**Hand-over after visiting the regional beach rescue service**

The service wants a remote-controlled water rescue buoy. A lifeguard throws it in and steers it to a swimmer, who holds on and is brought back. It is bought by public tender: rated figures are checked at acceptance, and local crews keep it running for years. We should plan for 1,000 a year. This is a middle-priced product. Price is scored, but so are upkeep and breakdowns.

**What they need**
- One person carries it: at most 15 kg, and within 1,100 × 900 × 300 mm.
- It is thrown from boats and quays up to 2 m above the water.
- It brings in a 60 kg person who stays in the water with the chest on the buoy. With its inside flooded it must still hold up 20 kg beyond its own weight.
- Speed is at least 3.5 m/s empty and 1.4 m/s with the casualty.
- Rated drive input is 2.4 kW, used in bursts. Mixed rescue duty lasts 30 minutes, starting from a store at up to 35 °C.
- No voltage inside exceeds 30 V DC, charging included.
- It is sealed to IP68, for salt water, sand and strong sun.
- Radio control reaches 400 m over water. It can also find its own way back to the launch point.
- The person holding it can set speed and direction without letting go, and can stop it.
- A 12 mm test finger must not reach any moving part of the drive, from any side.
- The battery is exchanged without tools, on a wet deck, with no risk of water getting into the rest of the buoy.
- Crews replace worn drive parts themselves with ordinary hand tools.

It doesn't have to fit any existing cradle, charger or other equipment of theirs.

---

**What the water has to carry**

The 60 kg casualty is the first thing to pin down. A dry rider of 60 kg on a 13 kg buoy needs 73 / 1.025 = 71 litres under water before there is any freeboard. The brief keeps the person in the water, and I estimate that a chest on the deck bears with about 25 kg. A hull of some 60 litres lifts 61.5 kg in the sea, so 48 kg remain beyond its own mass. That fits the size limit. The price is that it can't carry a 60 kg person dry.

A plain board would put the chest on top and the legs in the jet. I choose an A-shaped hull instead: two legs with a gap of about 410 mm, and a deck that falls toward the arch where the chest lies. The drives sit under the leg ends, outside the swimmer's body.

The hull is 3.5 mm HDPE, rotationally moulded, with the handles in one piece with it. Two injection-moulded shells would need very large tools and a long seam to keep tight. At 1,000 a year the hollow moulding wins. It asks for generous radii and loose seats: its shrinkage scatters by about 0.5%, or 0.6 mm a side on the 240 mm hatch rim, so I leave 1.1 mm. Openings are routed afterwards, and 65 closed-end rivet nuts take the screws without opening the hull.

For flooding I pour in rigid closed-cell foam: 955 g at 32 g a litre is 30 litres. With about 10 litres of solid pieces that lifts 40 − 13 = 27 kg in fresh water.

**Two jets, nothing that steers**

One central jet needs a swinging nozzle with its pivot and actuator. Two fixed jets 600 mm apart need neither: one alone turns the buoy with 145 N × 0.3 m = 44 N m, and the motors run both ways.

Each side gets 1.2 kW. The impeller takes 1.1 N m at 8,600 rpm, which is 990 W. If 70% of that reaches the jet, 15 litres a second leave at 9.5 m/s through the 1,590 mm² that a guard ring leaves of the 48 mm nozzle, and 15.4 kg/s × 9.5 m/s = 146 N at rest. I count on 145 N. At 3.5 m/s about 90 N a side remain.

A 450 Kv motor gives 0.021 N m an ampere, so 54 A covers the 1.1 N m after friction, and the controller's 80 A limit gives 1.6. There is no gearbox. I put the motor in the duct, where water cools its case. A motor in the leg would need a longer shaft through the hull and would run hot.

The 8 mm shaft is stainless 316. Its weakest section in torsion is at the 3 mm cross-pin hole: 1,600 N mm / 68 mm³ = 24 MPa nominal. The pin sees 200 N at each end, or 28 MPa in shear. Thrust ahead passes through a circlip into the rear 608 bearing, which is bonded into the seal cap. A wave washer preloads the front one. Two lip seals with grease between them close the shaft's exit. The case hangs from the cooling plate 52.5 mm above the thrust line, which puts about 100 N into the more loaded of its two M5 screws. The same thrust astern would make it 230 N.

The impeller is investment cast in stainless, 60 mm in a 61 mm bore. A moulded nylon duct won't hold a 0.5 mm tip gap by itself, so the PA6-GF30 ring is moulded with stock and bored from the mounting flanges. A collar on the motor's nose places it sideways only, because soaked nylon moves.

For fingers, all intake slots are 7 mm wide. Astern, a guard ring between the nozzle's vanes leaves under 8 mm outside it, and the passage inside narrows to 6 mm at the hub.

**The battery and its round door**

Full power at 22.2 V draws 108 A. Six groups of four 21700 cells hold 24 × 3.7 V × 5 Ah = 444 Wh and charge at 25.2 V. Seven groups would reach 29.4 V, still allowed, but the pack must pass the hatch. With six groups its corner lies 81.6 mm from the centre, inside the 85 mm radius of the bore. With seven it would lie at 91.5 mm.

Heat limits the bursts. At 27 A a cell makes 27² × 0.007 = 5.1 W, and over the 11 minutes of a full discharge that warms its 70 g by about 48 K. The half-hour run at 10 A adds 18 K. The pack is sealed and uncooled, so the throttle eases from 60 °C.

A hatch straight into the hull would let in a wave at every exchange. The battery therefore drops into its own moulded well, onto a sealed blind-mate plug. A key stops it if it is turned round. An aluminium plate with two thumb screws holds it down: stopping from a 2 m fall within 0.2 m of water is 10 g on average. If the buoy lands on its deck, the 2.1 kg pack's weight comes on top, and it pushes with about 227 N. The peak is higher, so the throw test must prove plate and screws too. The round cover squeezes a 5 mm sponge ring to 3.2 mm, and two quarter-turn latches draw it down those 1.8 mm. Rim and cover are ASA for the sun.

**Electronics and cables**

Each speed controller is potted on a 4 mm aluminium plate whose other face is wet, close above its motor, so the phase leads stay short. Fourteen screws, at most 42 mm apart, squeeze the plate's sponge gasket onto solid stops. A 10 mm² pair runs to each leg through a 54 mm way in the foam, with a plug within reach of the hatch. The well's leads lie in loops about 400 mm long, so it can be plugged in while it lies on deck.

Radio and processor share a sealed box under the display, with the satellite receiver on its lid. The compass sits in the nose, 315 mm from the battery's middle. The radio link has 141 dB, and I allow 130 dB for 500 m over water with a laden buoy.

Each handle carries a pod with two buttons under the thumb. The inner one is red and shuts both drives off at one press, by wire and not by program as long as it is held. The processor then keeps them off; what does so if it hangs has still to be worked out. A stop that takes two speed buttons at once would need both hands, and a frightened swimmer wouldn't know it. A third button would need larger pods, which already fill the front of the handles. So speed has no button of its own: each black button turns the buoy to its side, and both together step the speed from slow to half to full, then back to slow. The display says so. After a stop the drives stay off until both black buttons are pressed or the lifeguard starts them again.

**Putting it together and keeping it going**

Motors, controllers, battery, well and control box are built on the bench. The hull gets its nuts and foam, and then the control box goes in through the hatch. Detector, display and pods go on from outside. Each thruster goes in from below, leads first, followed by grating, duct, impeller and nozzle. The well, rim, grips, bumper, battery and cover come last. To change an impeller, a crew removes six M3 screws and one nut. The battery case is welded shut, so a failed cell costs a whole pack.

**Check against the brief**

- Size and mass: met, 980 × 780 × 260 mm and 13 kg.
- 2 m throw: to be tested. The hull is tough and the nose has a rubber bumper.
- 60 kg casualty: met on paper for a person in the water, with 48 kg of lift against about 25 kg. It would not carry the same person dry.
- Flooded lift: 27 kg against 20 by calculation, to be tested.
- Speeds: to be tested. The thrust is calculated, with 70% assumed, and the drag is unknown until a hull is towed.
- 2.4 kW: met, in bursts, while the pack holds 22.2 V at 108 A; below that the power falls. A full discharge lasts 11 minutes, and from 35 °C the throttle eases about halfway through.
- 30 minutes: to be tested. The 444 Wh last half an hour at a mean of 890 W, ending near 53 °C if drawn evenly, but leave no reserve for harder duty or an aged pack. Bursts warm the cells more, by up to 48 K, and the throttle may then ease. The mean power of mixed duty has to be measured, and the cells' heat with it; if an aged pack can't hold it for half an hour, the pack needs more cells, and with them a wider hatch and more mass.
- 30 V: met, 25.2 V.
- IP68: to be tested on every sealed joint, at a depth and for a time that the service has yet to state.
- Salt water, sand and sun: not shown. The hull needs a UV-stabilised HDPE, which the model doesn't specify yet, and the drives need an endurance run in sandy salt water.
- 400 m radio: 11 dB in hand at 500 m by calculation, to be tested with the lifeguard's hand-held transmitter, which is still to be designed.
- Return to launch point: the sensors are there, to be tested.
- Control and stop by the holder: met. Speed and direction are set with both hands on the handles, and either hand alone can shut both drives off.
- Test finger: met, with 7 mm slots ahead and under 8 mm astern.
- Battery exchange without tools: met, with two latches and two thumb screws. The well closes off the hull, but its gaskets, plug, vent and charging socket must first pass the IP68 test.
- Drive repair with hand tools: met for the impeller. The rear bearing is bonded in, so bearings and lip seals are changed as one unit with seal cap and rotor. Six M5 screws free the duct and four M3 the cap; drawing the rotor out against its magnets by hand has to be tried.
- Price, upkeep and breakdowns: not costed. Parts, assembly and spares have to be, before the tender.

The model that follows doesn't have a larger battery. That holds it up only if the crews' duty proves to need more than an aged pack can give.

design.py (build123d, millimetres) builds the pieces and their assembly, and ends with product, the parts list, where each made piece names the folder of its shop programs. Its other words: bodies: what moves as one, the first standing still; joins: how the copies of a body hold; joints: a tree, each at 0 in the pose drawn; stops: copies that meet at the end of a range; followers: pushed along until they touch; order: each copy with the way it comes from, and how far; show: about six seconds of the product at work; stands: false if it is held, hung or bolted down; yearly: how many are made in a year; spec: the ratings, loads, sizes and flows of such a product; drives: what moves each axis; tools: tool points with their payload; balances: it walks, flies, swims or balances; harnesses: wires and cables with their ends, holds and runs, cut to length. Part 1 of 4:

FILE: design.py
"""Remote-controlled rescue buoy: a rotomoulded A-shaped hull with two ducted thrusters and a drop-in battery."""

from functools import cache
from math import atan2, cos, degrees, hypot, radians, sin, tan

from build123d import *


# Hull frame: X to starboard, Y forward from the tail, Z up from the mould's parting. The buoy stands on its tail.
POSE = Rot(90, 0, 0)
SIDES = (-1, 1)  # port, starboard
DRAFT = 1
GATE_RELIEF = 1  # a gate on a face that fits is set back by this, which leaves room for its vestige
VOLTS, SIDE_AMPS = 22.2, 54  # 1200 W to each side
GASKET, GASKET_SET = 2.4, 1.5  # soft closed-cell EPDM sponge of 3/32 inch, free and squeezed onto solid stops
GASKET_GRIP = 0.96  # a gasket's hole, as a share of the stop that stands in it

# Hull: table of offsets. Each station runs from the arch (x, y) to the outer side (x, y); the first is the centre line, the last lies behind the tail.
# Its deck is a spline under: the arch's lip, two (run, height) from the arch, the middle, two (run, height) from the outer side, the topside. Last, the depths of bottom and chine.
HULL_STATIONS = [
    ((0, 330), (0, 977), 17, (119, 93), (165, 107), 85, (128, 76), (38, 37), 36, 85, 14),
    ((20, 329), (42, 970), 17, (119, 93), (165, 107), 85, (128, 77), (35, 40), 38, 85, 14),
    ((44, 326), (120, 885), 17, (117, 93), (162, 106), 89, (129, 82), (31, 55), 43, 85, 14),
    ((76, 318), (208, 750), 18, (112, 95), (154, 106), 96, (115, 87), (29, 56), 44, 85, 14),
    ((118, 301), (279, 585), 18, (100, 95), (134, 106), 102, (95, 95), (25, 56), 43, 85, 14),
    ((164, 269), (334, 425), 19, (74, 95), (100, 107), 102, (74, 97), (20, 58), 44, 85, 16),
    ((195, 205), (371, 270), 23, (45, 89), (71, 106), 101, (58, 96), (13, 66), 46, 66, 22),
    ((205, 100), (396, 115), 29, (26, 79), (56, 99), 95, (52, 91), (8, 74), 49, 58, 28),
    ((208, -30), (388, -30), 33, (14, 72), (46, 91), 88, (46, 86), (3, 81), 51, 54, 28)]
HULL_WALL = 3.5
RECESS_ROUND, HATCH_CHAMFER = (5, 3.3), (3, 1.5)  # the edge of a recess outside, and inside, where the melt fills it
SEAT_PLAY = 1.1  # round the display and the hatch rim: the hull's shrinkage scatters by 0.5%, or 0.6 a side
BOTTOM_SHAPE = [(0.1, 1), (0.25, 1), (0.5, 1), (0.7, 1), (0.88, 0.85)]  # shares of a station's length and depth
TAIL_CROWN, TAIL_ROUND = 900, 6
FLAT_HEIGHT, FLAT_SLOPE, FLAT_ROUND = 63, 12, 25  # the sloping flat on each leg end
FLAT = Plane.XY.offset(FLAT_HEIGHT).rotated((FLAT_SLOPE, 0, 0))
POCKET_X, SLOT_PITCH, SLOT_AT, SLOT_SIZE, POCKET_AT, POCKET_D, POCKET_DEPTH, POCKET_SLOPE = 303, 72, 84, (53, 13), 40, 15, 6, 25
SCOOP_AT, SCOOP_SIZE, SCOOP_TURN, SCOOP_FLARE = (251, 670), (47, 18), -65, 12  # room for the knuckles

# Hood: y, half width and height of its buried foot, half width and height of its cheek, height of its crown.
HOOD_STATIONS = [(722, 174, 58, 134, 81, 130), (770, 142, 58, 115, 71, 138), (820, 111, 54, 98, 69, 104), (872, 87, 44, 58, 59, 99), (915, 63, 30, 46, 52, 66), (950, 32, 14, 22, 25, 32)]

# Handles: the outer edge and the hand hole in plan, as three points to an arc.
HANDLE_EDGE = [(150, 803), (218, 779), (266, 755), (299, 685), (319, 601), (262, 568), (150, 640)]
HANDLE_CORNERS = (108, 52)
HAND_HOLE = [(185, 700), (246, 724), (271, 674), (287, 617), (225, 600)]
HANDLE_THICK, HANDLE_ROUND, HAND_HOLE_ROUND, HANDLE_BLEND = 30, 8, 12, 3
GRIP_ZONE = [(252, 722), (277, 678), (294, 632), (335, 638), (300, 764)]
GRIP_SEAT = [(246, 717), (268, 674), (282, 630), *GRIP_ZONE[3:]]  # it runs out into the hand hole
GRIP_THICK, GRIP_SEAM = 2.2, 0.4
GRIP_SCREWS = [(272, 708), (296, 649)]  # from below
POD_OUTLINE = [(193, 786), (233, 767), (266, 743), (248, 727), (222, 727)]
POD_RECESS, POD_THICK, OVERLAY_THICK = 1, 3, 0.5
POD_BUTTONS = [(220, 759), (242, 743)]
BUTTON_D, BEZEL_D, BUTTON_DEPTH, BUTTON_TRAVEL = 12, 17, 12, 1
BUTTON_NUT, BUTTON_HOLE = (14, 2), 17  # M12 x 0.75 panel nut, and its room in the hull
POD_Z = HANDLE_THICK / 2 - POD_RECESS + GASKET_SET
POD_SCREWS = [(205, 774), (226, 733), (257, 743)]  # under the overlay

# Bumper and reflectors, in plan.
BUMPER_EDGE = [(0, 874), (35, 869), (62, 853), (78, 831), (190, 846)]
BUMPER_THICK, BUMPER_GAIN = 2.5, 0.025  # it thickens toward the tip
BUMPER_SCREWS = [(x, 888) for x in (-48, 0, 48)]  # from below
REFLECTOR = [(113, 806), (147, 750), (175, 692), (198, 692), (169, 754), (135, 811)]
REFLECTOR_THICK = 1.5

# Hatch frame: Z up from the top of the rim.
HATCH = Plane(origin=(0, 625, 94)).rotated((-5, 0, 0)).location
RIM_R, RIM_HEIGHT, RIM_FLOOR, RIM_WALL, RIM_RIBS, COVER_R = 120, 9, 3, 1.8, 18, 106.5
RIM_BORE_R, HATCH_OPENING_R, RIM_SCREW_R, RIM_SCREWS, RIM_KEY = 85, 95, 102, 12, (8, 3)
SEAL_BORE, SEAL_CORD, SEAL_GROOVE = 177, 5, 5.2  # sponge ring 177 x 5, squeezed 36% by 120 N
SEAL_WALL_DROP = 0.6  # the groove's outer wall stays clear of the cover, which so cannot lever on a shut latch
CAM_RAMP = [(0, 2.5), (1.8, 0.8), (3.5, 0)]  # run from the rim's bore, and rise: it draws the loose cover down by 1.8
COVER_Z, COVER_THICK, COVER_RIB, COVER_RIBS_X, COVER_RIBS_Y = -2.8, 3, (1.8, 20), (18, 54), (18, 46)
LATCH_X, KNOB_SIZE, KNOB_HEEL, KNOB_HUB_D = 76, (39, 36, 5), 10, 22
STEM_D, STEM_FLATS, CAM_WIDTH, CAM_REACH, CAM_THICK = 10, 6, 14, 14.5, 3
STEM_SEAT_D, STEM_SEAT_DEPTH, STEM_LEAD_IN = 12.4, 2.8, (1.1, 20, 0.3)  # the O-ring's lead-in to ISO 3601-2: length, angle and edge radius
LATCH_BOSS_D, STOP_AT, STOP_THICK, LATCH_TURN = 15.5, 6.8, 2.4, 90
# A ball plunger under each knob holds it shut or open with 0.15 N m, whatever the seal's load
DETENT_R, DETENT_ANGLE, DETENT_DEPTH, PLUNGER, PLUNGER_BALL, PLUNGER_BOSS_D = 13, 112, 1.2, (6, 7), 5, 11.5

# Battery well
WELL_WALL, WELL_R, SHELF_Z, WELL_FLOOR_Z, WELL_CORNER_R = 2.5, 91.5, -52, -124.5, 16.8
WELL_ROUND = WELL_WALL / 2
HATCH_RECESS = RIM_HEIGHT + WELL_WALL + 2 * GASKET_SET
CLAMP_PITCH, CLAMP_TURN, CLAMP_SIZE, CLAMP_THICK = 143, 56, (164, 36), 3
GUIDE_PLAY, GUIDE_WIDTH, GUIDE_X, GUIDE_Y = 0.25, 4, 52, 28  # eight ribs take the battery's side knocks
CHARGE_AT, CHARGE_Z, CHARGE_D, CHARGE_TOWER_D, WELL_VENT_AT = (0, 67), -18, 12, 27, (0, -73)  # the cap stands above all that is round it
DOCK_AT, DOCK_D, DOCK_FLAT, DOCK_FLANGE, DOCK_LENGTH, DOCK_SEAL = (0, -16), 36, 17, (44, 2), 20, 2
DOCK_POWER_PINS = [(x, y) for x in (-7.5, 7.5) for y in (-8, 3)]
DOCK_SMALL_PINS = [(3 * k, 11.5) for k in range(-3, 4)]
DOCK_PIN, DOCK_SMALL_PIN, DOCK_FLOAT = (5, 9), (1.5, 7), 0.7  # the socket's contacts float by more than ribs, plug and socket can stray
DOCK_POWER_HOLE, DOCK_SMALL_HOLE = 4, 1.3
DOCK_POWER_NETS, DOCK_SMALL_NETS = ["RETURN", "RETURN", "PORT_VBAT", "STARBOARD_VBAT"], ["CHARGE_RETURN", "CHARGE", "VAUX", "RETURN", "POWER_A", "POWER_B", "PACK_DATA"]

# Battery frame: Z up from its underside. Six groups of four 21700 cells
BATTERY_Z = WELL_FLOOR_Z + GASKET_SET + DOCK_FLANGE[1]
BATTERY = HATCH * Pos(0, 0, BATTERY_Z)
CELL_D, CELL_LENGTH, CELL_PITCH, CELL_Z, GROUPS, IN_GROUP = 21.2, 70, 22.5, 18, 6, 4
CELLS = [((i - (GROUPS - 1) / 2) * CELL_PITCH, (k - (IN_GROUP - 1) / 2) * CELL_PITCH) for i in range(GROUPS) for k in range(IN_GROUP)]
PACK_HEIGHT, PACK_WALL, PACK_CORNER_R, HOLDER_CORNER_R, HOLDER_THICK = 93, 2.5, 16, 12.4, 4
HOLDER_GATE_Y = CELLS[0][1] - HOLDER_CORNER_R + GATE_RELIEF / 2  # the rim stays as thick as the webs between the cells
WELD_RIDGE = (0.8, 0.5, 60)  # the energy director on the base: width, height and angle
# Each end of a cell seats on square lugs that stand between the cells; the links lie between the lugs.
CELL_SHOULDER, CELL_PLAY, LUG, LUG_THICK, LUG_CORE_D, INSULATOR_THICK, CELL_PAD_THICK = 0.6, 0.2, 11, 1.2, 7, 0.5, 2
GAPS = [((i - GROUPS / 2) * CELL_PITCH, (k - IN_GROUP / 2) * CELL_PITCH) for i in range(GROUPS + 1) for k in range(IN_GROUP + 1)]
BMS_SIZE, BMS_ROUND, BMS_Z, HEAVY_BOARD = (133, 90), 11, 12, 2
BMS_SCREWS = [(x * CELL_PITCH, y * CELL_PITCH) for x in (-2, 2) for y in (-1, 1)]
PACK_VENT_AT, PACK_PAD, VENT_PATCH = (0, 30), (84, 32), (14, 0.3)
PACK_HALF = (CELLS[-1][0] + PACK_CORNER_R, CELLS[-1][1] + PACK_CORNER_R)
KEY_X, KEY_RIB, KEYWAY = -16, (3, 6), 7  # on the aft side only: the wrong way round, it stops on the shelf
LEDGE_X, LEDGE = 34, (32, 9, 3)  # a ledge for two fingers on each long side
PEG, PEG_PITCH = (6, 4.4), 60  # two pegs hold the battery's top in the pressure plate
PROBE, PROBE_PINS, PROBE_HOLE, PROBED_CELLS = (4, 0.5, 42), (0.5, 1.8), 0.7, {10: -45, 14: -135}  # a film thermistor on each of two inmost cells, and its side
LINK_THICK, LINK_MARGIN, TAB_SLOT, SENSE_TAB, END_TAB = 0.5, 5, 1, (4, 42), (30, 62.5)  # a tab's width and place

# Display frame: the middle of the fascia's lower edge, Y up its slope.
DISPLAY = Plane(origin=(0, 761, 78)).rotated((18, 0, 0)).location
FASCIA_OUTLINE = [(103, 0), (74, 44), (0, 65)]
FASCIA_THICK, FRAME_THICK = 2, 3
DISPLAY_RECESS = FASCIA_THICK + FRAME_THICK + GASKET_SET
WINDOW_OUTLINE = [(45, 24), (44, 42), (27, 47)]
DISPLAY_BUTTONS = [(-66, 22), (66, 22)]
LCD_AT, LCD_OPENING, LCD_OPENING_ROUND, LCD_GLASS, LCD_SCREW_PITCH = (0, 35), (110, 30), 5.5, (92, 26, 4), 100
FRAME_SCREWS = [(-86, 8), (-30, 9), (30, 9), (86, 8), (63, 40), (0, 57), (-63, 40)]  # under the fascia
ANTENNA_AT, ANTENNA, ANTENNA_HOLE = (0, 11), (40, 7, 0.4), 10  # on the frame's dry face, 60 above the laden waterline

# Body detector: its frame lies on the hull's seat.
DETECTOR = Plane(origin=(0, 394, 54)).rotated((33, 0, 0)).location
DETECTOR_SIZE, DETECTOR_HEIGHT, DETECTOR_ROUND, LENS_D = (60, 34), 13, 10, 8
LENSES = [(-11, 7), (11, 7)]
# The pod is a cowl over a base that is screwed on from outside, and over the hull's breather, 90 above the waterline
DETECTOR_WALL, DETECTOR_BASE, DETECTOR_HOLE, DETECTOR_SCREWS = 2.2, 3, 20, [(-21, 0), (21, 0)]
DETECTOR_GATE_X = DETECTOR_SIZE[0] / 2 - DETECTOR_WALL - GATE_RELIEF
SENSOR_AT, BREATHER_AT, BREATHER_D, AIR_NOTCHES, AIR_NOTCH_D = (0, 6.5), (0, -6.5), 8, [(-11, -15), (11, -15)], 4

# Thruster frame: on the impeller's axis at the tail, Z forward, Y up.
THRUSTER_X, THRUSTER_Z = 300, -92
THRUSTERS = [Plane((side * THRUSTER_X, 0, THRUSTER_Z), x_dir=(-1, 0, 0), z_dir=(0, 1, 0)).location for side in SIDES]
DUCT_HALF, DUCT_ROUND, DUCT_TAIL, DUCT_FROM, DUCT_TO = 63, 48, 2, 32, 148  # a shroud runs from the stern wall to the tail
# Cooling plate, in a frame on its dry face
PAD_Z, PAD_LENGTH, PAD_SWEEP, PAD_ROUND = -34, 170, 300, 10
PLATE_SIZE, PLATE_AT, PLATE_ROUND, PLATE_THICK, LEG_OPENING, OPENING_ROUND = (152, 156), (0, 88), 26, 4, (114, 118), 12
PLATES = [Pos(side * THRUSTER_X, 0, PAD_Z - GASKET_SET) for side in SIDES]
SIDE_SCREWS = [(s * 69.5, y) for s in SIDES for y in (46, 88, 130)]
END_SCREW_PITCH = 32  # so close that the gasket cannot lift the hull's wall between them
REAR_SCREWS, FRONT_SCREWS = ([((k - 1.5) * END_SCREW_PITCH, y) for k in range(4)] for y in (18, 159))  # the rear ones are countersunk: the duct slides on over them
PLATE_SCREWS = SIDE_SCREWS + REAR_SCREWS + FRONT_SCREWS
PYLON_TOP = PAD_Z - GASKET_SET - PLATE_THICK - THRUSTER_Z
ESC_SIZE, ESC_ROUND, ESC_AT, ESC_Z, THERMAL_PAD = (100, 80), 5, (0, 73), 4, (80, 22)
DAM_GAP, DAM_WALL, DAM_HEIGHT, POTTING_DEPTH = 1, 1.6, 11, 10  # the potting covers all copper and the roots of all leads by 4
STANDOFF_D, STANDOFF_HEAD = 4.2, (5.4, 2)  # clinched into blind holes, so that the wet face stays whole
ESC_SCREWS = [(x, y) for x in (-45, 45) for y in (-35, 0, 35)]
ESC_SUPPLY, ESC_PHASES = {"VBAT": (-42.7, 23), "GND": (42.7, 23)}, {"U": (-24, 17), "V": (0, 17), "W": (24, 17)}
ESC_COMMAND, SUPPLY_HOLE, PHASE_HOLE, COMMAND_HOLE = [(30 + 2.5 * k, -34) for k in range(3)], 4.6, 4, 0.9
ESC_CANS, CAN_SIZE = [(11.2 * k, 32.5) for k in range(-3, 4)], (10.4, 12.5)  # the capacitors' tops stand out of the potting
COMMAND_NETS = ["THROTTLE_IN", "RUN_IN", "COMMON"]
# Pump
DUCT_WALL, PUMP_BORE, PUMP_TO, NOZZLE_D, NOZZLE_END, NOZZLE_WALL, NOZZLE_FLANGE = 3, 61, 57, 48, 2, 2.5, (84, 3)
NOZZLE_SCREW_R, NOZZLE_SCREWS, VANES, VANE_THICK, GUARD_R, GUARD_FROM, GUARD_TO = 37.5, 6, 5, 1.6, 17.5, 12, 18
IMPELLER_D, IMPELLER_AT, HUB_D, HUB_LENGTH, BLADES, BLADE_PITCH, BLADE_WRAP = 60, 34, 24, 19, 3, 52, 96
BLADE_THICK = (1.4, 2.4, 2.9, 3, 2.7, 2.1, 1.4)  # along the axis, at the root, from edge to edge
IMPELLER_BORE, IMPELLER_HOLE, DRIVE_PIN, DRIVE_PIN_AT = 8, 6.1, (3, 16), 51
# The flanges alone set the pump ring's height, and it is bored from them within 0.1. An oblong collar on the motor's nose sets it sideways only.
# Soaked, the nylon lowers the ring by 0.25 and widens it by 0.15 a side: the collar stays free, and the blade tips keep 0.3.
PILOT_PLAY, PILOT_RELIEF, PILOT_LENGTH, STRUTS, STRUT_THICK, DUCT_STOCK = 0.1, 0.6, 6, 4, 2.4, 0.45
INTAKE_SLOT, INTAKE_SLOTS = (30, 7), [(11 * k, z) for k in range(-4, 5) for z in (55, 89, 123)]  # in the duct's bottom, 120 under the waterline
GRATING_THICK, GRATING_SLOT, GRATING_PITCH, GRATING_SLOTS, GRATING_BORDER, GRATING_FOOT = 2, 7, 10, 11, 5, 17
GRATING_BAR, GRATING_TOP = (-22, -18), 14  # it is blank above, where it would draw air
# Motor
CASE_D, CASE_FROM, CASE_TO, PYLON_WIDTH, PYLON_SCREWS, LEAD_HOLE_AT, LEAD_HOLE_D = 62, 78, 142, 26, (88, 108), 129.5, 14
STATOR_D, STATOR_BORE, STATOR_FROM, STATOR_TO, WINDING_D, WINDING_END, FRONT_BORE = 50, 29, 88, 118, 40, 8, 48
LEAD_D, LEAD_ROOT_R, LEAD_PITCH, LEAD_RISE = 4.3, 17.3, 4.4, 62  # the leads leave the front winding side by side, rising by so many degrees
# A three-hole grommet grips each lead on a step in the pylon, and is the floor for the resin above it.
GLAND_D, GLAND_DEPTH, GROMMET_THICK, GROMMET_SQUEEZE, LEAD_CIRCLE_R = 16, 16, 6, 0.5, 3.5
SPIGOT, CAP_FLANGE, CAP_SCREW_R, CAP_SCREWS, GROOVE = 6, 4, 28, 4, (2, 1.15)  # groove for a 1.5 cord
NOSE_D, NOSE_AT, LIP_SEAL, BEARING, BEARINGS_AT = 24, 54, (8, 16, 5), (8, 22, 7), (68, 135)  # bearing 608
SHAFT_END, THREAD_TO, SHOULDER_AT, COLLAR = 23, 36, 38, (12, 4)  # the nut, at 2.5 N m, clamps the impeller on the shoulder with 150 MPa; the pin only drives
TRACK_D, JOURNAL_D, ROTOR_SEAT_D = 7.97, 8.005, 9.97  # ground: for impeller and lip seals, k5 for the bearings, and with a bond line for the rotor
# Circlip DIN 471 8 x 0.8: it passes the impeller's thrust ahead to the rear bearing, as the shaft's shoulder does astern
CIRCLIP_THICK, CIRCLIP_BACK, CIRCLIP_LUG, CIRCLIP_HOLE, CIRCLIP_GROOVE_D, CIRCLIP_GROOVE_WIDTH = 0.8, 1.5, 3.2, 1.2, 7.6, 0.9
CIRCLIP_GROOVE = [BEARINGS_AT[0] - CIRCLIP_THICK / 2 + s * CIRCLIP_GROOVE_WIDTH / 2 for s in SIDES]

# Control box: its frame lies on the plinth that is moulded into the hull's bottom
PLINTH_AT, PLINTH, PLINTH_ROUND, PLINTH_MIDDLE = Pos(0, 772, -66), (140, 138), 24, (0, -20)
# Its tray slides forward until a fork stops on a button; two screws then go in straight through the hatch.
TRAY_SIZE, TRAY_MIDDLE, TRAY_THICK, TRAY_WINDOW, TRAY_SCREWS, TRAY_BUTTON, FORK = (104, 126), (0, -18), 3, (56, 70), [(-40, -72), (40, -72)], (0, 27), (7.6, 28)
TRAY = PLINTH_AT * Pos(0, 0, HULL_WALL + GASKET_SET)
BOX_FEET, FOOT = [(x, y) for x in (-45, 45) for y in (-24, 24)], (8, 6)
BOX = TRAY * Pos(0, 0, TRAY_THICK + FOOT[1])
BOX_SIZE, BOX_ROUND, BOX_HEIGHT, BOX_WALL, BOX_FLANGE, LID_THICK = (128, 84), 12, 58, 3.5, 9, 3
LID_SCREWS = [(x, y) for x in (-66, 66) for y in (-44, 44)] + [(0, -46), (0, 46)]
LID_STOP_D, LID_ROUND, LID_LIP = 5.6, LID_THICK / 2, (3, 2, 5)  # the lip's inset, thickness and depth
MAIN_SIZE, MAIN_ROUND, MAIN_Z, LIGHT_BOARD = (110, 68), 6, 8.5, 1.6
MAIN_SCREWS = [(x, y) for x in (-34, 34) for y in (-29, 29)]
PANEL_Z, PANEL_PITCH, SIDE_PANEL_Y, PANEL_SOCKET, M8_HOLE = 38, 21, 14, (9, 9), 8.2  # sealed M8 sockets, and how far each stands out and in
JACK_AT, LID_SOCKET_AT, GNSS_AT, GNSS_TOWER, RADIO_AT, SOCKET_ROW = (-44, -6), (-16, 10), (28, -8), (46, 26), (-16, 20), -14
MAIN_SOCKETS = {  # place, turn and nets; all but the last two lie under their M8 sockets
    "port drive": (-2 * PANEL_PITCH, SOCKET_ROW, 0, ["PORT_THROTTLE", "RUN", "GND"]),
    "display": (-PANEL_PITCH, SOCKET_ROW, 0, ["+3V3", "GND", "SCL", "SDA", "POWER_A", "POWER_B", "HOME", "GND"]),
    "supply": (0, SOCKET_ROW, 0, ["VAUX", "GND", "POWER_A", "POWER_B", "PACK_DATA"]),
    "detector": (PANEL_PITCH, SOCKET_ROW, 0, ["+3V3", "GND", "BODY"]),
    "starboard drive": (2 * PANEL_PITCH, SOCKET_ROW, 0, ["STARBOARD_THROTTLE", "RUN", "GND"]),
    "port pod": (-37, SIDE_PANEL_Y, 90, ["RUN", "GND", "TO_PORT", "GND"]),
    "starboard pod": (37, SIDE_PANEL_Y, -90, ["RUN", "GND", "TO_STARBOARD", "GND"]),
    "compass": (6, 26, 0, ["+3V3", "GND", "SCL", "SDA"]),
    "satellite": (20, 26, 0, ["+3V3", "GND", "GNSS_TX", "GNSS_RX"])}
DRAIN_AT, DRAIN_D, DRAIN_FLANGE, M12_HOLE = (0, 500), 16, (22, 2), 12.2

# Reserve flotation: closed-cell foam fills the hull but for a bay under the hatch, one over each thruster, and the cable ways
BAY_HALF, BAY_AFT, LEG_BAY_TO, FOAM_TO, NOSE_FOAM_FROM = 135, 475, 190, 705, 845
FOAM_PLAN = [(95, BAY_AFT), (BAY_HALF, 520), (BAY_HALF, FOAM_TO), (230, FOAM_TO), (300, 560), (420, LEG_BAY_TO)]  # it stays out of the handles
CABLE_WAY, CABLE_WAY_D = [(305, 165, 25), (118, 550, -8)], 54  # an SB50 plug passes beside the other cables
DETECTOR_WAY, DETECTOR_WAY_Z = (64, 105), 0
# The compass lies in the nose, 315 from the battery's middle: under 4 microtesla at full power, which the processor takes off by the reported current
COMPASS, COMPASS_SIZE, COMPASS_PROUD, COMPASS_WAY_D = Plane((0, 920, 18), x_dir=(1, 0, 0), z_dir=(0, 1, 0)).location, (18, 8, 26), 10, 36

# Bought fasteners: head diameter, head height and key; closed-end rivet nuts: body, head and length
SCREW_HEADS = {"ISO4762": {3: (5.5, 3, 2.5)}, "ISO7380": {3: (5.7, 1.65, 2), 4: (7.6, 2.2, 2.5), 5: (9.5, 2.75, 3)},
               "ISO10642": {3: (6.72, 1.86, 2), 5: (11.2, 3.1, 3)}, "TAPPING": {2.2: (4.2, 1.8, 2), 2.9: (5.5, 2.4, 2.6)}}
INSERT_HOLES = {3: 3.8, 5: 5.8}
RIVET_NUTS = {3: (5, 6.5, 14), 4: (6, 8, 15), 5: (7, 9, 18)}
LARGE_WASHER = (3.2, 12, 0.8)


def spline_point(poles, t):
    """The point at t (0 to 1) of the cubic spline under these poles."""
    spans = len(poles) - 3
    knots = [0] * 3 + list(range(spans + 1)) + [spans] * 3
    k = max(min(int(t * spans), spans - 1), 0)
    p = list(poles[k:k + 4])
    for r in (1, 2, 3):
        for j in range(3, r - 1, -1):
            f = (t * spans - knots[k + j]) / (knots[k + j + 4 - r] - knots[k + j])
            p[j] = tuple(a + f * (b - a) for a, b in zip(p[j - 1], p[j]))
    return p[3]


def sections(net, proud, count, points):
    """Sections of the faired surface under a net of poles, each standing proud(y) off it. The first and last stay flat."""
    step, out = 1e-4, []
    for i in range(count + 1):
        here, ahead = ([spline_point(line, i / count + e) for line in zip(*net)] for e in (0, step))
        row = []
        for j in range(points + 1):
            p = Vector(spline_point(here, j / points))
            along = Vector(spline_point(here, j / points + step)) - Vector(spline_point(here, j / points - step))
            n = (Vector(spline_point(ahead, j / points)) - p).normalized().cross(along).normalized() * proud(p.Y)
            row.append(p + Vector(n.X, n.Y * (0 < i < count), n.Z * (0 < j < points)))
        out.append(row)
    return out


def hull_nets():
    """The poles of deck and bottom, from the port leg round the nose to the starboard leg."""
    deck, bottom = [], []
    for side, stations in ((-1, HULL_STATIONS[:0:-1]), (1, HULL_STATIONS)):
        for (xi, yi), (xo, yo), lip, in1, in2, middle, out2, out1, topside, depth, chine in stations:
            span = hypot(xo - xi, yo - yi)
            upper = [(0, 0), (0, lip), in1, in2, ((in2[0] + span - out2[0]) / 2, middle), (span - out2[0], out2[1]), (span - out1[0], out1[1]), (span, topside), (span, 0)]
            lower = [(0, 0), (0, -chine), *((s * span, -d * depth) for s, d in BOTTOM_SHAPE), (span, -chine), (span, 0)]
            for net, line in ((deck, upper), (bottom, lower[::-1])):
                net.append([(side * (xi + (xo - xi) * s / span), yi + (yo - yi) * s / span, z) for s, z in line])
    return deck, bottom


def curve(points):
    return Edge.make_spline(points, parameters=list(range(len(points))))


def standing(proud, gain):
    return lambda y: proud + gain * max(y - BUMPER_EDGE[3][1], -40)


@cache
def float_body(proud=0.0, gain=0.0):
    deck, bottom = (sections(net, standing(proud, gain), 56, 24) for net in hull_nets())
    skin = Face.make_surface_from_array_of_points([[*a, *b[1:-1], a[0]] for a, b in zip(deck, bottom)], tol=0.1, min_deg=3)
    ends = [Face(Wire(e)) for e in skin.edges().sort_by(SortBy.LENGTH)[:2]]
    return Solid(Shell([skin, *ends])).fix()


@cache
def hood_body(proud=0.0, gain=0.0):
    net = []
    for y, foot, low, cheek, high, crown in HOOD_STATIONS:
        half = [(foot, y, low), ((foot + cheek) / 2, y, high - 5), (cheek, y, high), (0.8 * cheek, y, crown - (crown - high) / 6)]
        net.append([*half, (0, y, crown), *((-x, y, z) for x, y, z in half[::-1])])
    wires = []
    for row in sections(net, standing(proud, gain), 12, 24):
        keel = Vector(0, row[0].Y, 0)
        wires.append(Wire([curve(row), Edge.make_line(row[-1], keel), Edge.make_line(keel, row[0])]))
    return Solid.make_loft(wires)


def on_bottom(x, y):
    """The frame on the hull's bottom at x, y, with Z pointing out."""
    point, normal = min((hit for face in float_body().faces() for hit in face.find_intersection_points(Axis((x, y, 0), (0, 0, 1)))), key=lambda hit: hit[0].Z)
    return Plane(point, z_dir=normal).location


def largest(faces):
    return max(faces, key=lambda face: face.area)


def edges_at(part, z):
    """The edges that lie level at this height."""
    return part.edges().filter_by(lambda edge: all(abs((edge @ t).Z - z) < 0.001 for t in (0, 0.5, 1)))


def both_sides(half):
    return half + [(-x, y) for x, y in half[::-1] if x]


def prism(sketch, z0, z1, taper=0):
    """A sketch drawn at z0 and pulled to z1, narrowing by taper degrees on the way."""
    solids = []
    for face in sketch.faces():
        with BuildPart() as pulled:
            extrude(Pos(0, 0, z0) * face, amount=abs(z1 - z0), dir=(0, 0, 1 if z1 > z0 else -1))
            if taper:
                draft([f for f in pulled.faces() if abs(f.normal_at().Z) < 0.5], Plane((0, 0, z0), z_dir=(0, 0, z1 - z0)), taper)
        solids.append(pulled.solid())
    return Part(solids)


def rounded(size, r, grow=0.0, at=(0, 0)):
    with BuildSketch() as outline, Locations(at):
        RectangleRounded(size[0] + 2 * grow, size[1] + 2 * grow, r + grow)
    return outline.sketch


def oval(size, grow=0.0, at=(0, 0), turn=0):
    with BuildSketch() as outline, Locations(at):
        SlotOverall(size[0] + 2 * grow, size[1] + 2 * grow, rotation=turn)
    return outline.sketch


def discs(d, places=((0, 0),)):
    with BuildSketch() as outline, Locations(*places):
        Circle(d / 2)
    return outline.sketch


def outline_of(*runs, r=0.0, grow=0.0):
    """A closed outline: each run is a corner or the three points of an arc; straight lines join them, and corners are rounded by r."""
    with BuildSketch() as outline:
        with BuildLine():
            for run, following in zip(runs, runs[1:] + runs[:1]):
                if len(run) == 3:
                    ThreePointArc(*run)
                if run[-1] != following[0]:
                    Line(run[-1], following[0])
        make_face()
        if r:
            fillet(outline.vertices(), r)
        if grow:
            offset(amount=grow)
    return outline.sketch


def fascia_outline(grow=0.0):
    corner, shoulder, top, *others = both_sides(FASCIA_OUTLINE)
    return outline_of([corner], [shoulder, top, others[0]], [others[1]], r=2, grow=grow)


def pod_outline(grow=0.0):
    return outline_of(POD_OUTLINE[:3], POD_OUTLINE[3:4], POD_OUTLINE[4:], r=2, grow=grow)


def grip_zone(plan=GRIP_ZONE, grow=0.0):
    return prism(outline_of(plan[:3], plan[3:4], plan[4:], r=1, grow=grow), -HANDLE_THICK, HANDLE_THICK)


def handle_slab(proud):
    """A handle before its hand hole is cut."""
    with BuildPart() as slab:
        with BuildSketch() as plan:
            add(outline_of(HANDLE_EDGE[:3], HANDLE_EDGE[2:5], HANDLE_EDGE[5:6], HANDLE_EDGE[6:]))
            if proud:
                offset(amount=proud, kind=Kind.INTERSECTION)
            for corner, r in zip(HANDLE_EDGE[2::2], HANDLE_CORNERS):
                fillet(plan.vertices().sort_by_distance(corner)[0], r + proud)
        extrude(amount=HANDLE_THICK / 2 + proud, both=True)
        fillet([e for e in slab.edges().filter_by(Plane.XY) if e.distance_to(HANDLE_EDGE[-1]) > HANDLE_THICK], HANDLE_ROUND + proud)
    return slab.part


def seated_slab(inset):
    """What is left of a handle beside the seat in which its grip cover lies flush. Inside, the melt slopes over the seat's step."""
    with BuildPart() as slab:
        add(handle_slab(0.1 - inset))
        core = handle_slab(-GRIP_THICK - inset)
        add(grip_zone(GRIP_SEAT, GRIP_SEAM + 0.57 * inset) - core, mode=Mode.SUBTRACT)
        if inset:
            chamfer([e for e in slab.edges(Select.NEW) if core.distance_to(e @ 0.5) > GRIP_THICK], GRIP_THICK)
    return slab.part


def handle_body(inset):
    with BuildPart() as handle:
        add(handle_slab(-inset))
        add(prism(outline_of(HAND_HOLE[:1], HAND_HOLE[1:4], HAND_HOLE[4:], r=HAND_HOLE_ROUND, grow=inset), -HANDLE_THICK, HANDLE_THICK), mode=Mode.SUBTRACT)
        fillet([e for f in handle.faces().filter_by(Plane.XY) for w in f.inner_wires() for e in w.edges()], HANDLE_ROUND - 0.6 * inset)
        add(seated_slab(inset), mode=Mode.INTERSECT)
    return handle.part


def knuckle_scoop(inset):
    with BuildPart() as scoop:
        for z, flare in ((-90, SCOOP_FLARE), (1, 0), (90, SCOOP_FLARE)):
            with BuildSketch(Plane.XY.offset(z)), Locations(SCOOP_AT):
                Ellipse(SCOOP_SIZE[0] + inset + flare / 3, SCOOP_SIZE[1] + inset + flare, rotation=SCOOP_TURN)
        loft(ruled=True)
    return scoop.part


def recess(floor, depth, inset, r=0.0, slope=0, height=20):
    """What a recess takes from the hull. The wall wraps round its floor's edge, and thins there."""
    with BuildSketch() as outline:
        add(floor)
        if inset:
            offset(amount=inset * tan(radians(45 - slope / 2)))
    with BuildPart() as tool:
        add(prism(outline.sketch, -depth - inset, height, -slope))
        if r + inset:
            fillet(tool.faces().sort_by(Axis.Z)[0].edges(), r + 1.2 * inset)
    return tool.part


@cache
def hull_form(inset=0.0):
    """The hull as the mould shapes it; with the wall as inset, the room inside it."""
    far = rounded((1200, 1200), 1)
    with BuildPart() as hull:
        add(float_body(-inset))
        # Handles, blended into the sides
        handle = handle_body(inset)
        add([handle, handle.mirror(Plane.YZ)])
        fillet([e for e in largest(hull.faces()).edges() if (e @ 0.5).Y > HANDLE_EDGE[-2][1] - 20], HANDLE_BLEND + inset)
        # Leg ends: the sloping flat, the pad for the thruster and the crowned tail
        add(FLAT * prism(far, -inset, 200), mode=Mode.SUBTRACT)
        fillet([e for f in hull.faces().filter_by(FLAT) for e in f.edges().filter_by(GeomType.BSPLINE)], FLAT_ROUND - inset)
        with BuildSketch(Plane.YZ), Locations((0, PAD_Z - PAD_SWEEP)):
            SlotCenterToCenter(2 * PAD_LENGTH, 2 * (PAD_SWEEP + inset))
        extrude(amount=500, both=True, mode=Mode.SUBTRACT)
        fillet([e for e in largest(hull.faces()).edges() if (e @ 0.5).Z < PAD_Z + inset + 0.1 and (e @ 0.5).Y > 0], PAD_ROUND - inset)
        with Locations((0, TAIL_CROWN, 0)):
            Cylinder(TAIL_CROWN - inset, 1000, rotation=(0, 90, 0), mode=Mode.INTERSECT)
        fillet([e for f in hull.faces().filter_by(GeomType.CYLINDER).sort_by(Axis.Y)[:2] for e in f.edges()], TAIL_ROUND - 0.75 * inset)
        # Hood, ending in the display's slope
        hood = hood_body(-inset) - DISPLAY * prism(far, -inset, 200)
        if inset:
            hood -= DISPLAY * prism(fascia_outline(SEAT_PLAY + inset - 0.6), -inset - 2, 0, -45)
        add(hood)
        # Knuckle scoops, and the seats of the button pods and the display
        tools = [knuckle_scoop(inset), Pos(0, 0, HANDLE_THICK / 2) * recess(pod_outline(0.4 + inset), POD_RECESS, inset, 1.3 * inset, height=6)]
        add([*tools, *(tool.mirror(Plane.YZ) for tool in tools), DISPLAY * recess(fascia_outline(SEAT_PLAY), DISPLAY_RECESS, inset)], mode=Mode.SUBTRACT)
        # Two slots and a pocket on each leg, and the seats of detector and control box
        floors = [discs(POCKET_D, [(POCKET_X, POCKET_AT)]), *(oval(SLOT_SIZE, at=(POCKET_X + s * SLOT_PITCH / 2, SLOT_AT), turn=90) for s in SIDES)]
        tools = [FLAT * recess(floor, POCKET_DEPTH, inset, 2, POCKET_SLOPE) for floor in floors]
        add([*tools, *(tool.mirror(Plane.YZ) for tool in tools), DETECTOR * recess(oval(DETECTOR_SIZE, 1), 0, inset, 2, 35),
             PLINTH_AT * Rot(0, 180, 0) * recess(rounded(PLINTH, PLINTH_ROUND, at=PLINTH_MIDDLE), 0, inset, 15, 35, 30)], mode=Mode.SUBTRACT)
        fillet(hull.edges(Select.NEW), RECESS_ROUND[inset > 0])
        # The hatch's seat
        add(HATCH * recess(discs(2 * (RIM_R + SEAT_PLAY)), HATCH_RECESS, inset, 0, 6), mode=Mode.SUBTRACT)
        chamfer(hull.edges(Select.NEW), HATCH_CHAMFER[inset > 0])
    return hull.part


def circle_of(r, count, start=0):
    return [(r * cos(radians(start + 360 * k / count)), r * sin(radians(start + 360 * k / count))) for k in range(count)]


def turned(*profile):
    """A solid of revolution about Z through the points (radius, z)."""
    with BuildPart() as body:
        with BuildSketch(Plane.XZ):
            Polygon(*profile, align=None)
        revolve(axis=Axis.Z)
    return body.part


def ring(inner_r, outer_r, z0, z1, taper=0):
    lean = abs(z1 - z0) * tan(radians(taper))
    return turned((inner_r, z0), (outer_r, z0), (outer_r - lean, z1), (inner_r + lean, z1))


def pins(d, places, z0, z1, taper=0):
    return prism(discs(d, places), z0, z1, taper)


def bar(size, at=(0, 0), turn=0):
    with BuildSketch() as outline, Locations(at):
        Rectangle(*size, rotation=turn)
    return outline.sketch


def flat_piece(outline, thickness, *holes):
    with BuildPart() as piece:
        with BuildSketch():
            add(outline)
            for hole in holes:
                add(hole, mode=Mode.SUBTRACT)
        extrude(amount=thickness)
    return piece.part


def to_port(piece):
    with BuildPart() as other:
        add(piece.mirror(Plane.YZ))
    return other.part


CENTRE, FLIP = [(0, 0)], Rot(180, 0, 0)
RIM_HOLES, NOZZLE_HOLES, CAP_HOLES = circle_of(RIM_SCREW_R, RIM_SCREWS, 15), circle_of(NOZZLE_SCREW_R, NOZZLE_SCREWS), circle_of(CAP_SCREW_R, CAP_SCREWS, 45)
LCD_SCREWS = [(s * LCD_SCREW_PITCH / 2, LCD_AT[1]) for s in SIDES]
HATCH_FLOOR, LCD_FLOOR = HATCH * Pos(0, 0, -HATCH_RECESS), DISPLAY * Pos(*LCD_AT, -DISPLAY_RECESS)
CLAMP_SCREWS, PEGS = (circle_of(pitch / 2, 2, CLAMP_TURN) for pitch in (CLAMP_PITCH, PEG_PITCH))
DETENT_AT, OPEN_DETENT_AT = (circle_of(DETENT_R, 1, DETENT_ANGLE - turn)[0] for turn in (0, LATCH_TURN))
PLUNGER_SEATS = [(s * (LATCH_X + DETENT_AT[0]), s * DETENT_AT[1]) for s in SIDES]
PROBES = [Pos(*CELLS[k]) * Rot(0, 0, turn) for k, turn in PROBED_CELLS.items()]
PROBE_R = (CELL_D + PROBE[1]) / 2 + 0.05
PROBE_HOLES = [[tuple((probe * Pos(PROBE_R, s * PROBE_PINS[1] / 2)).position)[:2] for s in SIDES] for probe in PROBES]
STANDOFFS = [(x, y + ESC_AT[1]) for x, y in ESC_SCREWS]


@cache
def nut_seats():
    """Where the hull's rivet nuts sit, by what they hold: thread, and frames whose Z points to their heads."""
    return {"rim": (4, [HATCH * Pos(x, y, -HATCH_RECESS) for x, y in RIM_HOLES]),
            "bumper": (4, [on_bottom(x, y) for x, y in BUMPER_SCREWS]),
            "tray": (4, [PLINTH_AT * Pos(x, y, HULL_WALL) for x, y in [*TRAY_SCREWS, TRAY_BUTTON]]),
            "display": (3, [DISPLAY * Pos(x, y, -DISPLAY_RECESS) for x, y in FRAME_SCREWS]),
            "pods": (3, [Pos(side * x, y, POD_Z - GASKET_SET) for side in SIDES for x, y in POD_SCREWS]),
            "detector": (3, [DETECTOR * Pos(x, y) for x, y in DETECTOR_SCREWS]),
            "grips": (3, [Pos(side * x, y, GRIP_THICK - HANDLE_THICK / 2) * FLIP for side in SIDES for x, y in GRIP_SCREWS]),
            "plates": (5, [plate * Pos(x, y, GASKET_SET) * FLIP for plate in PLATES for x, y in PLATE_SCREWS])}


def hull_holes():
    """Each hole that is drilled in the hull's wall: diameter, and frame on the outside."""
    floor, from_inside = HANDLE_THICK / 2 - POD_RECESS, Pos(0, 0, -HULL_WALL) * FLIP
    return [*((RIVET_NUTS[m][0], seat * from_inside if name == "tray" else seat) for name, (m, seats) in nut_seats().items() for seat in seats),
            *((BUTTON_HOLE, DISPLAY * Pos(x, y, -DISPLAY_RECESS)) for x, y in DISPLAY_BUTTONS),
            *((BUTTON_HOLE, Pos(side * x, y, floor)) for side in SIDES for x, y in POD_BUTTONS),
            (ANTENNA_HOLE, DISPLAY * Pos(*ANTENNA_AT, -DISPLAY_RECESS)), (DETECTOR_HOLE, DETECTOR), (DRAIN_D + 0.25, on_bottom(*DRAIN_AT))]


def countersunk(places, top):
    """Through holes for countersunk M3 screws in a panel that stands on z = 0."""
    head = SCREW_HEADS["ISO10642"][3][0] / 2
    return [Pos(x, y) * turned((0, 0), (1.7, 0), (1.7, top + 1.7 - head), (head, top), (0, top)) for x, y in places]


def make_hull():
    with BuildPart() as hull:
        add(Solid(hull_form().shell()) - hull_form(HULL_WALL))
        through = HULL_WALL + 1.5
        for seat, outline in ((HATCH_FLOOR, discs(2 * HATCH_OPENING_R)), (LCD_FLOOR, rounded(LCD_OPENING, LCD_OPENING_ROUND))):
            add(Pos(seat.position) * prism(outline, -20, 20) & seat * prism(bar((400, 400)), 1, -through), mode=Mode.SUBTRACT)
        add([*(plate * prism(rounded(LEG_OPENING, OPENING_ROUND, at=PLATE_AT), 0, GASKET_SET + through) for plate in PLATES),
             *(seat * pins(d, CENTRE, 0.6, -through) for d, seat in hull_holes())], mode=Mode.SUBTRACT)
    return hull.part


def bumper_zone():
    """All that lies ahead of the bumper's edge."""
    crown, *edge, notch, side = BUMPER_EDGE
    with BuildPart() as zone:
        with BuildSketch():
            with BuildLine():
                Spline(both_sides([notch, *edge[::-1], crown]))
                Polyline(both_sides([notch, side, (side[0], 1010)]))
            make_face()
        extrude(amount=130, both=True)
    return zone.part


@cache
def nose_form(proud, gain=0.0):
    with BuildPart() as nose:
        add(float_body(proud, gain))
        add(hood_body(proud, gain))
    return nose.part


def make_bumper():
    with BuildPart() as bumper:
        add(nose_form(BUMPER_THICK, BUMPER_GAIN) & bumper_zone())
        add(nose_form(0.0), mode=Mode.SUBTRACT)
        add([seat * pins(RIVET_NUTS[4][1] + 0.5, CENTRE, -1, 8) for seat in nut_seats()["bumper"][1]], mode=Mode.SUBTRACT)
    return bumper.part


@cache
def make_starboard_grip():
    with BuildPart() as grip:
        add(handle_slab(0) & grip_zone())
        add([handle_slab(-GRIP_THICK), pins(RIVET_NUTS[3][1] + 0.5, GRIP_SCREWS, 0, -HANDLE_THICK)], mode=Mode.SUBTRACT)
    return grip.part


def make_port_grip():
    return to_port(make_starboard_grip())


def make_starboard_pod():
    with BuildPart() as pod:
        add(prism(pod_outline(), 0, POD_THICK))
        fillet(pod.faces().sort_by(Axis.Z)[-1].edges(), 0.8)
        add([pins(BUTTON_D + 0.2, POD_BUTTONS, 0, POD_THICK), *countersunk(POD_SCREWS, POD_THICK)], mode=Mode.SUBTRACT)
    return pod.part


def make_port_pod():
    return to_port(make_starboard_pod())


def make_pod_gasket():
    return flat_piece(pod_outline(), GASKET, discs(BUTTON_HOLE - 0.5, POD_BUTTONS), discs(GASKET_GRIP * RIVET_NUTS[3][1], POD_SCREWS))


def make_pod_overlay():
    return flat_piece(pod_outline(-0.9), OVERLAY_THICK, discs(BEZEL_D + 0.6, POD_BUTTONS))


def reflector_zone():
    return prism(outline_of(REFLECTOR[:3], REFLECTOR[3:], r=2), 30, 100)


@cache
def make_starboard_reflector():
    with BuildPart() as strip:
        add(float_body(REFLECTOR_THICK) & reflector_zone())
        add(float_body(), mode=Mode.SUBTRACT)
    return strip.part


def make_port_reflector():
    return to_port(make_starboard_reflector())


def window_outline(grow=0.0):
    return outline_of(*([p] for p in both_sides(WINDOW_OUTLINE)), r=1, grow=grow)


def make_fascia():
    return flat_piece(fascia_outline(), FASCIA_THICK, window_outline(2.5), discs(BEZEL_D + 0.6, DISPLAY_BUTTONS))


def make_window():
    """It laps 3 mm onto the black frame all round."""
    return flat_piece(window_outline(2.2), FASCIA_THICK)


def make_display_frame():
    with BuildPart() as frame:
        add(flat_piece(fascia_outline(), FRAME_THICK, window_outline(-0.8), discs(BUTTON_D + 0.2, DISPLAY_BUTTONS)))
        add(pins(5.4, LCD_SCREWS, 0, -LCD_GLASS[2], DRAFT))
        add([pins(1.8, LCD_SCREWS, -LCD_GLASS[2], 1.5, 0.5), *countersunk(FRAME_SCREWS, FRAME_THICK)], mode=Mode.SUBTRACT)
    return frame.part


def make_display_gasket():
    return flat_piece(fascia_outline(), GASKET, rounded(LCD_OPENING, LCD_OPENING_ROUND, at=LCD_AT), discs(BUTTON_HOLE - 0.5, DISPLAY_BUTTONS),
                      rounded(ANTENNA[:2], 0.5, 1.5, ANTENNA_AT), discs(GASKET_GRIP * RIVET_NUTS[3][1], FRAME_SCREWS))


def detector_dome(inset):
    with BuildPart() as dome:
        add(prism(oval(DETECTOR_SIZE, -inset), 0, DETECTOR_HEIGHT - inset, 3))
        fillet(dome.faces().sort_by(Axis.Z)[-1].edges(), DETECTOR_ROUND - inset)
    return dome.part


def make_detector_pod():
    with BuildPart() as pod:
        add(detector_dome(0) - detector_dome(DETECTOR_WALL))
        add(pins(LENS_D + 0.2, LENSES, DETECTOR_BASE, DETECTOR_HEIGHT, -0.5), mode=Mode.SUBTRACT)
    return pod.part


def make_detector_base():
    """Air comes under the pod's skirt, and water runs out, by two notches in the lower edge. A flat on one end takes the gate."""
    with BuildPart() as base:
        add(prism(oval(DETECTOR_SIZE, -DETECTOR_WALL - 0.1), 0, DETECTOR_BASE, 3))
        split(bisect_by=Plane.YZ.offset(DETECTOR_GATE_X).rotated((0, -3, 0)), keep=Keep.BOTTOM)
        openings = [discs(AIR_NOTCH_D, AIR_NOTCHES), discs(BREATHER_D, [BREATHER_AT]), rounded((8.5, 5.5), 0.5, at=SENSOR_AT)]
        add([*(prism(opening, 0, DETECTOR_BASE) for opening in openings), *countersunk(DETECTOR_SCREWS, DETECTOR_BASE)], mode=Mode.SUBTRACT)
    return base.part


def make_detector_gasket():
    return flat_piece(oval(DETECTOR_SIZE, -DETECTOR_WALL - 0.2), GASKET, discs(AIR_NOTCH_D + 1, AIR_NOTCHES), discs(DETECTOR_HOLE), discs(GASKET_GRIP * RIVET_NUTS[3][1], DETECTOR_SCREWS))

def make_hatch_rim():
    floor, lip = RIM_FLOOR - RIM_HEIGHT, COVER_R + 0.5
    with BuildPart() as rim:
        # Floor, with the ramp for the latch cams under its bore
        add(turned(*((RIM_BORE_R + run, rise - RIM_HEIGHT) for run, rise in CAM_RAMP), (RIM_R, -RIM_HEIGHT), (RIM_R - 0.05, floor), (RIM_BORE_R + 0.04, floor)))
        # The seal's groove; the cover stops on its inner wall
        groove = SEAL_BORE / 2 + SEAL_GROOVE
        add([ring(RIM_BORE_R + 0.04, SEAL_BORE / 2 + 0.1, floor, COVER_Z, DRAFT), ring(groove, groove + RIM_WALL, floor, COVER_Z - SEAL_WALL_DROP, DRAFT)])
        # The ribbed channel round the cover
        add([ring(lip, lip + RIM_WALL, floor, 0, DRAFT), ring(RIM_R - RIM_WALL, RIM_R - 0.05, floor, 0, DRAFT)])
        rib = prism(bar((RIM_R - lip - RIM_WALL, RIM_WALL)), floor, -0.5, DRAFT)
        with PolarLocations((RIM_R + lip) / 2, RIM_RIBS, 90):
            add(rib)
        # At each latch the channel's inner wall is open between two ribs, for a fingertip under the cover's edge.
        gap = 2 * lip * sin(radians(180 / RIM_RIBS)) - 2 * RIM_WALL
        add([prism(bar((5 * RIM_WALL, gap), (s * lip, 0)), floor, 0, -DRAFT) for s in SIDES], mode=Mode.SUBTRACT)
        # Keys that clock the cover
        add([prism(bar((RIM_KEY[0], 2 * RIM_KEY[1]), (0, s * RIM_BORE_R)), CAM_RAMP[0][1] - RIM_HEIGHT, COVER_Z - 1, DRAFT) for s in SIDES])
        add(pins(4.5, RIM_HOLES, -RIM_HEIGHT, floor), mode=Mode.SUBTRACT)
    return rim.part


def stem_seat():
    """The room of a stem's O-ring, down from the cover's top. Its mouth is wider than the ring on its stem."""
    (length, angle, edge), r = STEM_LEAD_IN, STEM_SEAT_D / 2
    mouth = r + length * tan(radians(angle))
    with BuildPart() as seat:
        with BuildSketch(Plane.XZ) as section:
            Polygon((0, -STEM_SEAT_DEPTH), (r, -STEM_SEAT_DEPTH), (r, -length), (mouth, 0), (mouth + 1, 0), (mouth + 1, 1), (0, 1), align=None)
            fillet([section.vertices().sort_by_distance(corner)[0] for corner in ((r, -length), (mouth, 0))], edge)
        revolve(axis=Axis.Z)
    return seat.part


def make_hatch_cover():
    latches, boss = [(s * LATCH_X, 0) for s in SIDES], COVER_Z + RIM_HEIGHT - 0.1
    deep = boss + CAM_THICK
    with BuildPart() as cover:
        add(pins(2 * COVER_R, CENTRE, 0, COVER_THICK, DRAFT))
        fillet(cover.edges().sort_by(Axis.Z)[-1], 1)
        # Skirt, open at the keys and where the cams swing
        add(ring(RIM_BORE_R - 0.3 - RIM_WALL, RIM_BORE_R - 0.3, 0, -deep, DRAFT)
            - [prism(gap, 0, -deep, -DRAFT) for gap in (bar((RIM_KEY[0] + 0.4, 2 * COVER_R)), *(bar((30, 23), (s * LATCH_X, s * 3.5)) for s in SIDES))])
        # Deep ribs carry the seal's load to the two latches, and a rider's knee to the rim.
        for places, turn in ((COVER_RIBS_Y, 0), (COVER_RIBS_X, 90)):
            for at in places:
                length = 2 * ((RIM_BORE_R - 1.2) ** 2 - at ** 2) ** 0.5
                add([Rot(0, 0, turn) * prism(bar((length, COVER_RIB[0]), (0, s * at)), 0, -COVER_RIB[1], 0.55) for s in SIDES])
        # A bearing boss for each latch, and two stops that take the cam end on: one on the skirt, one on a rib
        add(pins(LATCH_BOSS_D, latches, 0, -boss, DRAFT))
        face, to_rib = CAM_WIDTH / 2 - 0.05, LATCH_X - COVER_RIBS_X[-1]
        for s in SIDES:
            add([prism(bar((STOP_THICK, 3), (s * (LATCH_X + STOP_AT), -s * (face + 1.5))), 0, -deep, DRAFT),
                 prism(bar((to_rib - face, STOP_THICK), (s * (LATCH_X - (to_rib + face) / 2), s * STOP_AT)), 0, -deep, DRAFT)])
        # A blind seat for each ball plunger, which the knob above it keeps in
        seat = COVER_THICK - PLUNGER[1]
        add(pins(PLUNGER_BOSS_D, PLUNGER_SEATS, 0, seat - 1.6, DRAFT))
        add(pins(PLUNGER[0] - 0.08, PLUNGER_SEATS, seat, COVER_THICK), mode=Mode.SUBTRACT)
        add([pins(STEM_D + 0.3, latches, -boss, COVER_THICK, 0.5), *(Pos(x, y, COVER_THICK) * stem_seat() for x, y in latches)], mode=Mode.SUBTRACT)
    return cover.part


def knob_outline(grow=0.0):
    length, width, _ = KNOB_SIZE
    centre = length - KNOB_HEEL - width / 2
    with BuildSketch() as outline:
        add(outline_of([(-KNOB_HEEL - grow, -width / 2 - grow)], [(centre, -width / 2 - grow), (centre + width / 2 + grow, 0), (centre, width / 2 + grow)], [(-KNOB_HEEL - grow, width / 2 + grow)]))
        fillet(outline.vertices().group_by(Axis.X)[0], 1.5)
    return outline.sketch


def stem_section(grow=0.0):
    return discs(STEM_D - 0.2 + grow) & bar((STEM_D + 1, STEM_FLATS + grow))


def make_latch_knob():
    height, shoulder = KNOB_SIZE[2], -(COVER_Z + COVER_THICK + RIM_HEIGHT)
    with BuildPart() as knob:
        add(prism(knob_outline(), 0, height, 3))
        fillet(knob.faces().sort_by(Axis.Z)[-1].edges(), 1)
        add(prism(knob_outline(-4), height, height - 2, 15), mode=Mode.SUBTRACT)
        add(pins(KNOB_HUB_D, [(KNOB_SIZE[0] - KNOB_HEEL - KNOB_SIZE[1] / 2, 0)], height - 2, height - 1, 15))
        add([pins(STEM_D, CENTRE, 0, shoulder, 0.5), prism(stem_section(), shoulder, shoulder - CAM_THICK + 0.1)])
        add(pins(2.4, CENTRE, shoulder - CAM_THICK, -1, 0.5), mode=Mode.SUBTRACT)
        # Dimples of 90 degrees for the plunger's ball
        mouth, deep = PLUNGER_BALL / 2 * (2 ** 0.5 - 1) + DETENT_DEPTH, DETENT_DEPTH + 0.1
        add([Pos(*at) * turned((0, 0), (mouth, 0), (mouth - deep, deep), (0, deep)) for at in (DETENT_AT, OPEN_DETENT_AT)], mode=Mode.SUBTRACT)
    return knob.part


def make_latch_cam():
    with BuildSketch() as outline:
        add(outline_of([(CAM_REACH, -CAM_WIDTH / 2)], [(CAM_REACH, CAM_WIDTH / 2)], [(0, CAM_WIDTH / 2), (-CAM_WIDTH / 2, 0), (0, -CAM_WIDTH / 2)]))
        fillet(outline.vertices().group_by(Axis.X)[-1], 6)
    return flat_piece(outline.sketch, CAM_THICK, stem_section(0.2))


def pack_outline(r):
    """The outline that lies r outside the corner cells' centres."""
    return rounded(((GROUPS - 1) * CELL_PITCH, (IN_GROUP - 1) * CELL_PITCH), 0, r)


def dock_section(grow=0.0, at=(0, 0)):
    return discs(DOCK_D + 2 * grow, [at]) & bar((2 * (DOCK_FLAT + grow), 2 * DOCK_D), at)


def well_form(grow):
    """The room in the well and above its flange; grown by the wall, its outside. Each corner is rounded, on its outside by one wall more."""
    top, shelf, hollow, proud = -RIM_HEIGHT - GASKET_SET, SHELF_Z - grow, WELL_ROUND + grow, WELL_ROUND + WELL_WALL - grow
    with BuildSketch() as pocket:
        add([pack_outline(WELL_CORNER_R + grow), rounded((KEYWAY, 2 * KEY_RIB[1] + 4), 1.5, grow, (KEY_X, -PACK_HALF[1]))])
        fillet(pocket.vertices().sort_by_distance((KEY_X, -PACK_HALF[1]))[:2], proud + 1.5)  # the draft tightens these two toward the shelf
    with BuildPart() as tower:
        add(pins(CHARGE_TOWER_D - 2 * grow, [CHARGE_AT], CHARGE_Z - grow, shelf - proud, -0.55))
        fillet(tower.edges().sort_by(Axis.Z)[-1], proud)
    with BuildPart() as form:
        add([pins(2 * RIM_R - 2, CENTRE, top - grow, top - grow + WELL_WALL), pins(2 * (WELL_R + grow), CENTRE, top, shelf, DRAFT)])
        fillet(edges_at(form, top - grow).sort_by(SortBy.LENGTH)[0], proud)
        fillet(edges_at(form, shelf), hollow)
        add(prism(pocket.sketch, WELL_FLOOR_Z - grow, shelf, -DRAFT))
        fillet(edges_at(form, shelf).sort_by(SortBy.LENGTH)[:-1], proud)
        fillet(edges_at(form, WELL_FLOOR_Z - grow), hollow)
        add(tower.part, mode=Mode.SUBTRACT)
        if not grow:
            fillet(form.edges(Select.NEW), hollow)
    return form.part


def make_battery_well():
    top, seat = -RIM_HEIGHT - GASKET_SET, BATTERY_Z + PACK_HEIGHT + GASKET_SET
    with BuildPart() as well:
        add(well_form(WELL_WALL))
        add(well_form(0), mode=Mode.SUBTRACT)
        # Ribs that guide the battery's foot
        guides = [bar((GUIDE_WIDTH, 5), (a * GUIDE_X, b * PACK_HALF[1])) for a in SIDES for b in SIDES] + [bar((5, GUIDE_WIDTH), (a * PACK_HALF[0], b * GUIDE_Y)) for a in SIDES for b in SIDES]
        way_in = prism(pack_outline(PACK_CORNER_R + GUIDE_PLAY), WELL_FLOOR_Z, SHELF_Z, -0.55)
        add([prism(guide, WELL_FLOOR_Z, SHELF_Z - 3, 0.55) - way_in for guide in guides])
        add(prism(pack_outline(PACK_CORNER_R + GUIDE_PLAY), SHELF_Z - 10, SHELF_Z - 3, -13), mode=Mode.SUBTRACT)
        # Ribs that the battery stands on, and the posts of its pressure plate
        add([prism(bar((2, 76), (x, 0)), WELL_FLOOR_Z, BATTERY_Z, DRAFT) for x in (-56, -32, 32, 56)])
        add(pins(11, CLAMP_SCREWS, seat, SHELF_Z - WELL_WALL / 2, -DRAFT))
        # Collars that the rim is screwed down onto
        add(pins(RIVET_NUTS[4][1], RIM_HOLES, top, -RIM_HEIGHT, DRAFT))
        add([pins(INSERT_HOLES[5], CLAMP_SCREWS, seat, seat - 8), pins(5.4, CLAMP_SCREWS, seat - 8, SHELF_Z, DRAFT), pins(4.5, RIM_HOLES, -RIM_HEIGHT, top - WELL_WALL),
             pins(M12_HOLE, [WELL_VENT_AT], SHELF_Z, SHELF_Z - WELL_WALL), pins(M12_HOLE, [CHARGE_AT], CHARGE_Z, CHARGE_Z - WELL_WALL), prism(dock_section(0.2, DOCK_AT), WELL_FLOOR_Z, WELL_FLOOR_Z - WELL_WALL)], mode=Mode.SUBTRACT)
    return well.part


def make_rim_gasket():
    return flat_piece(discs(2 * (RIM_SCREW_R + 10)), GASKET, discs(2 * (WELL_R + WELL_WALL + 0.5)), discs(GASKET_GRIP * RIVET_NUTS[4][1], RIM_HOLES))
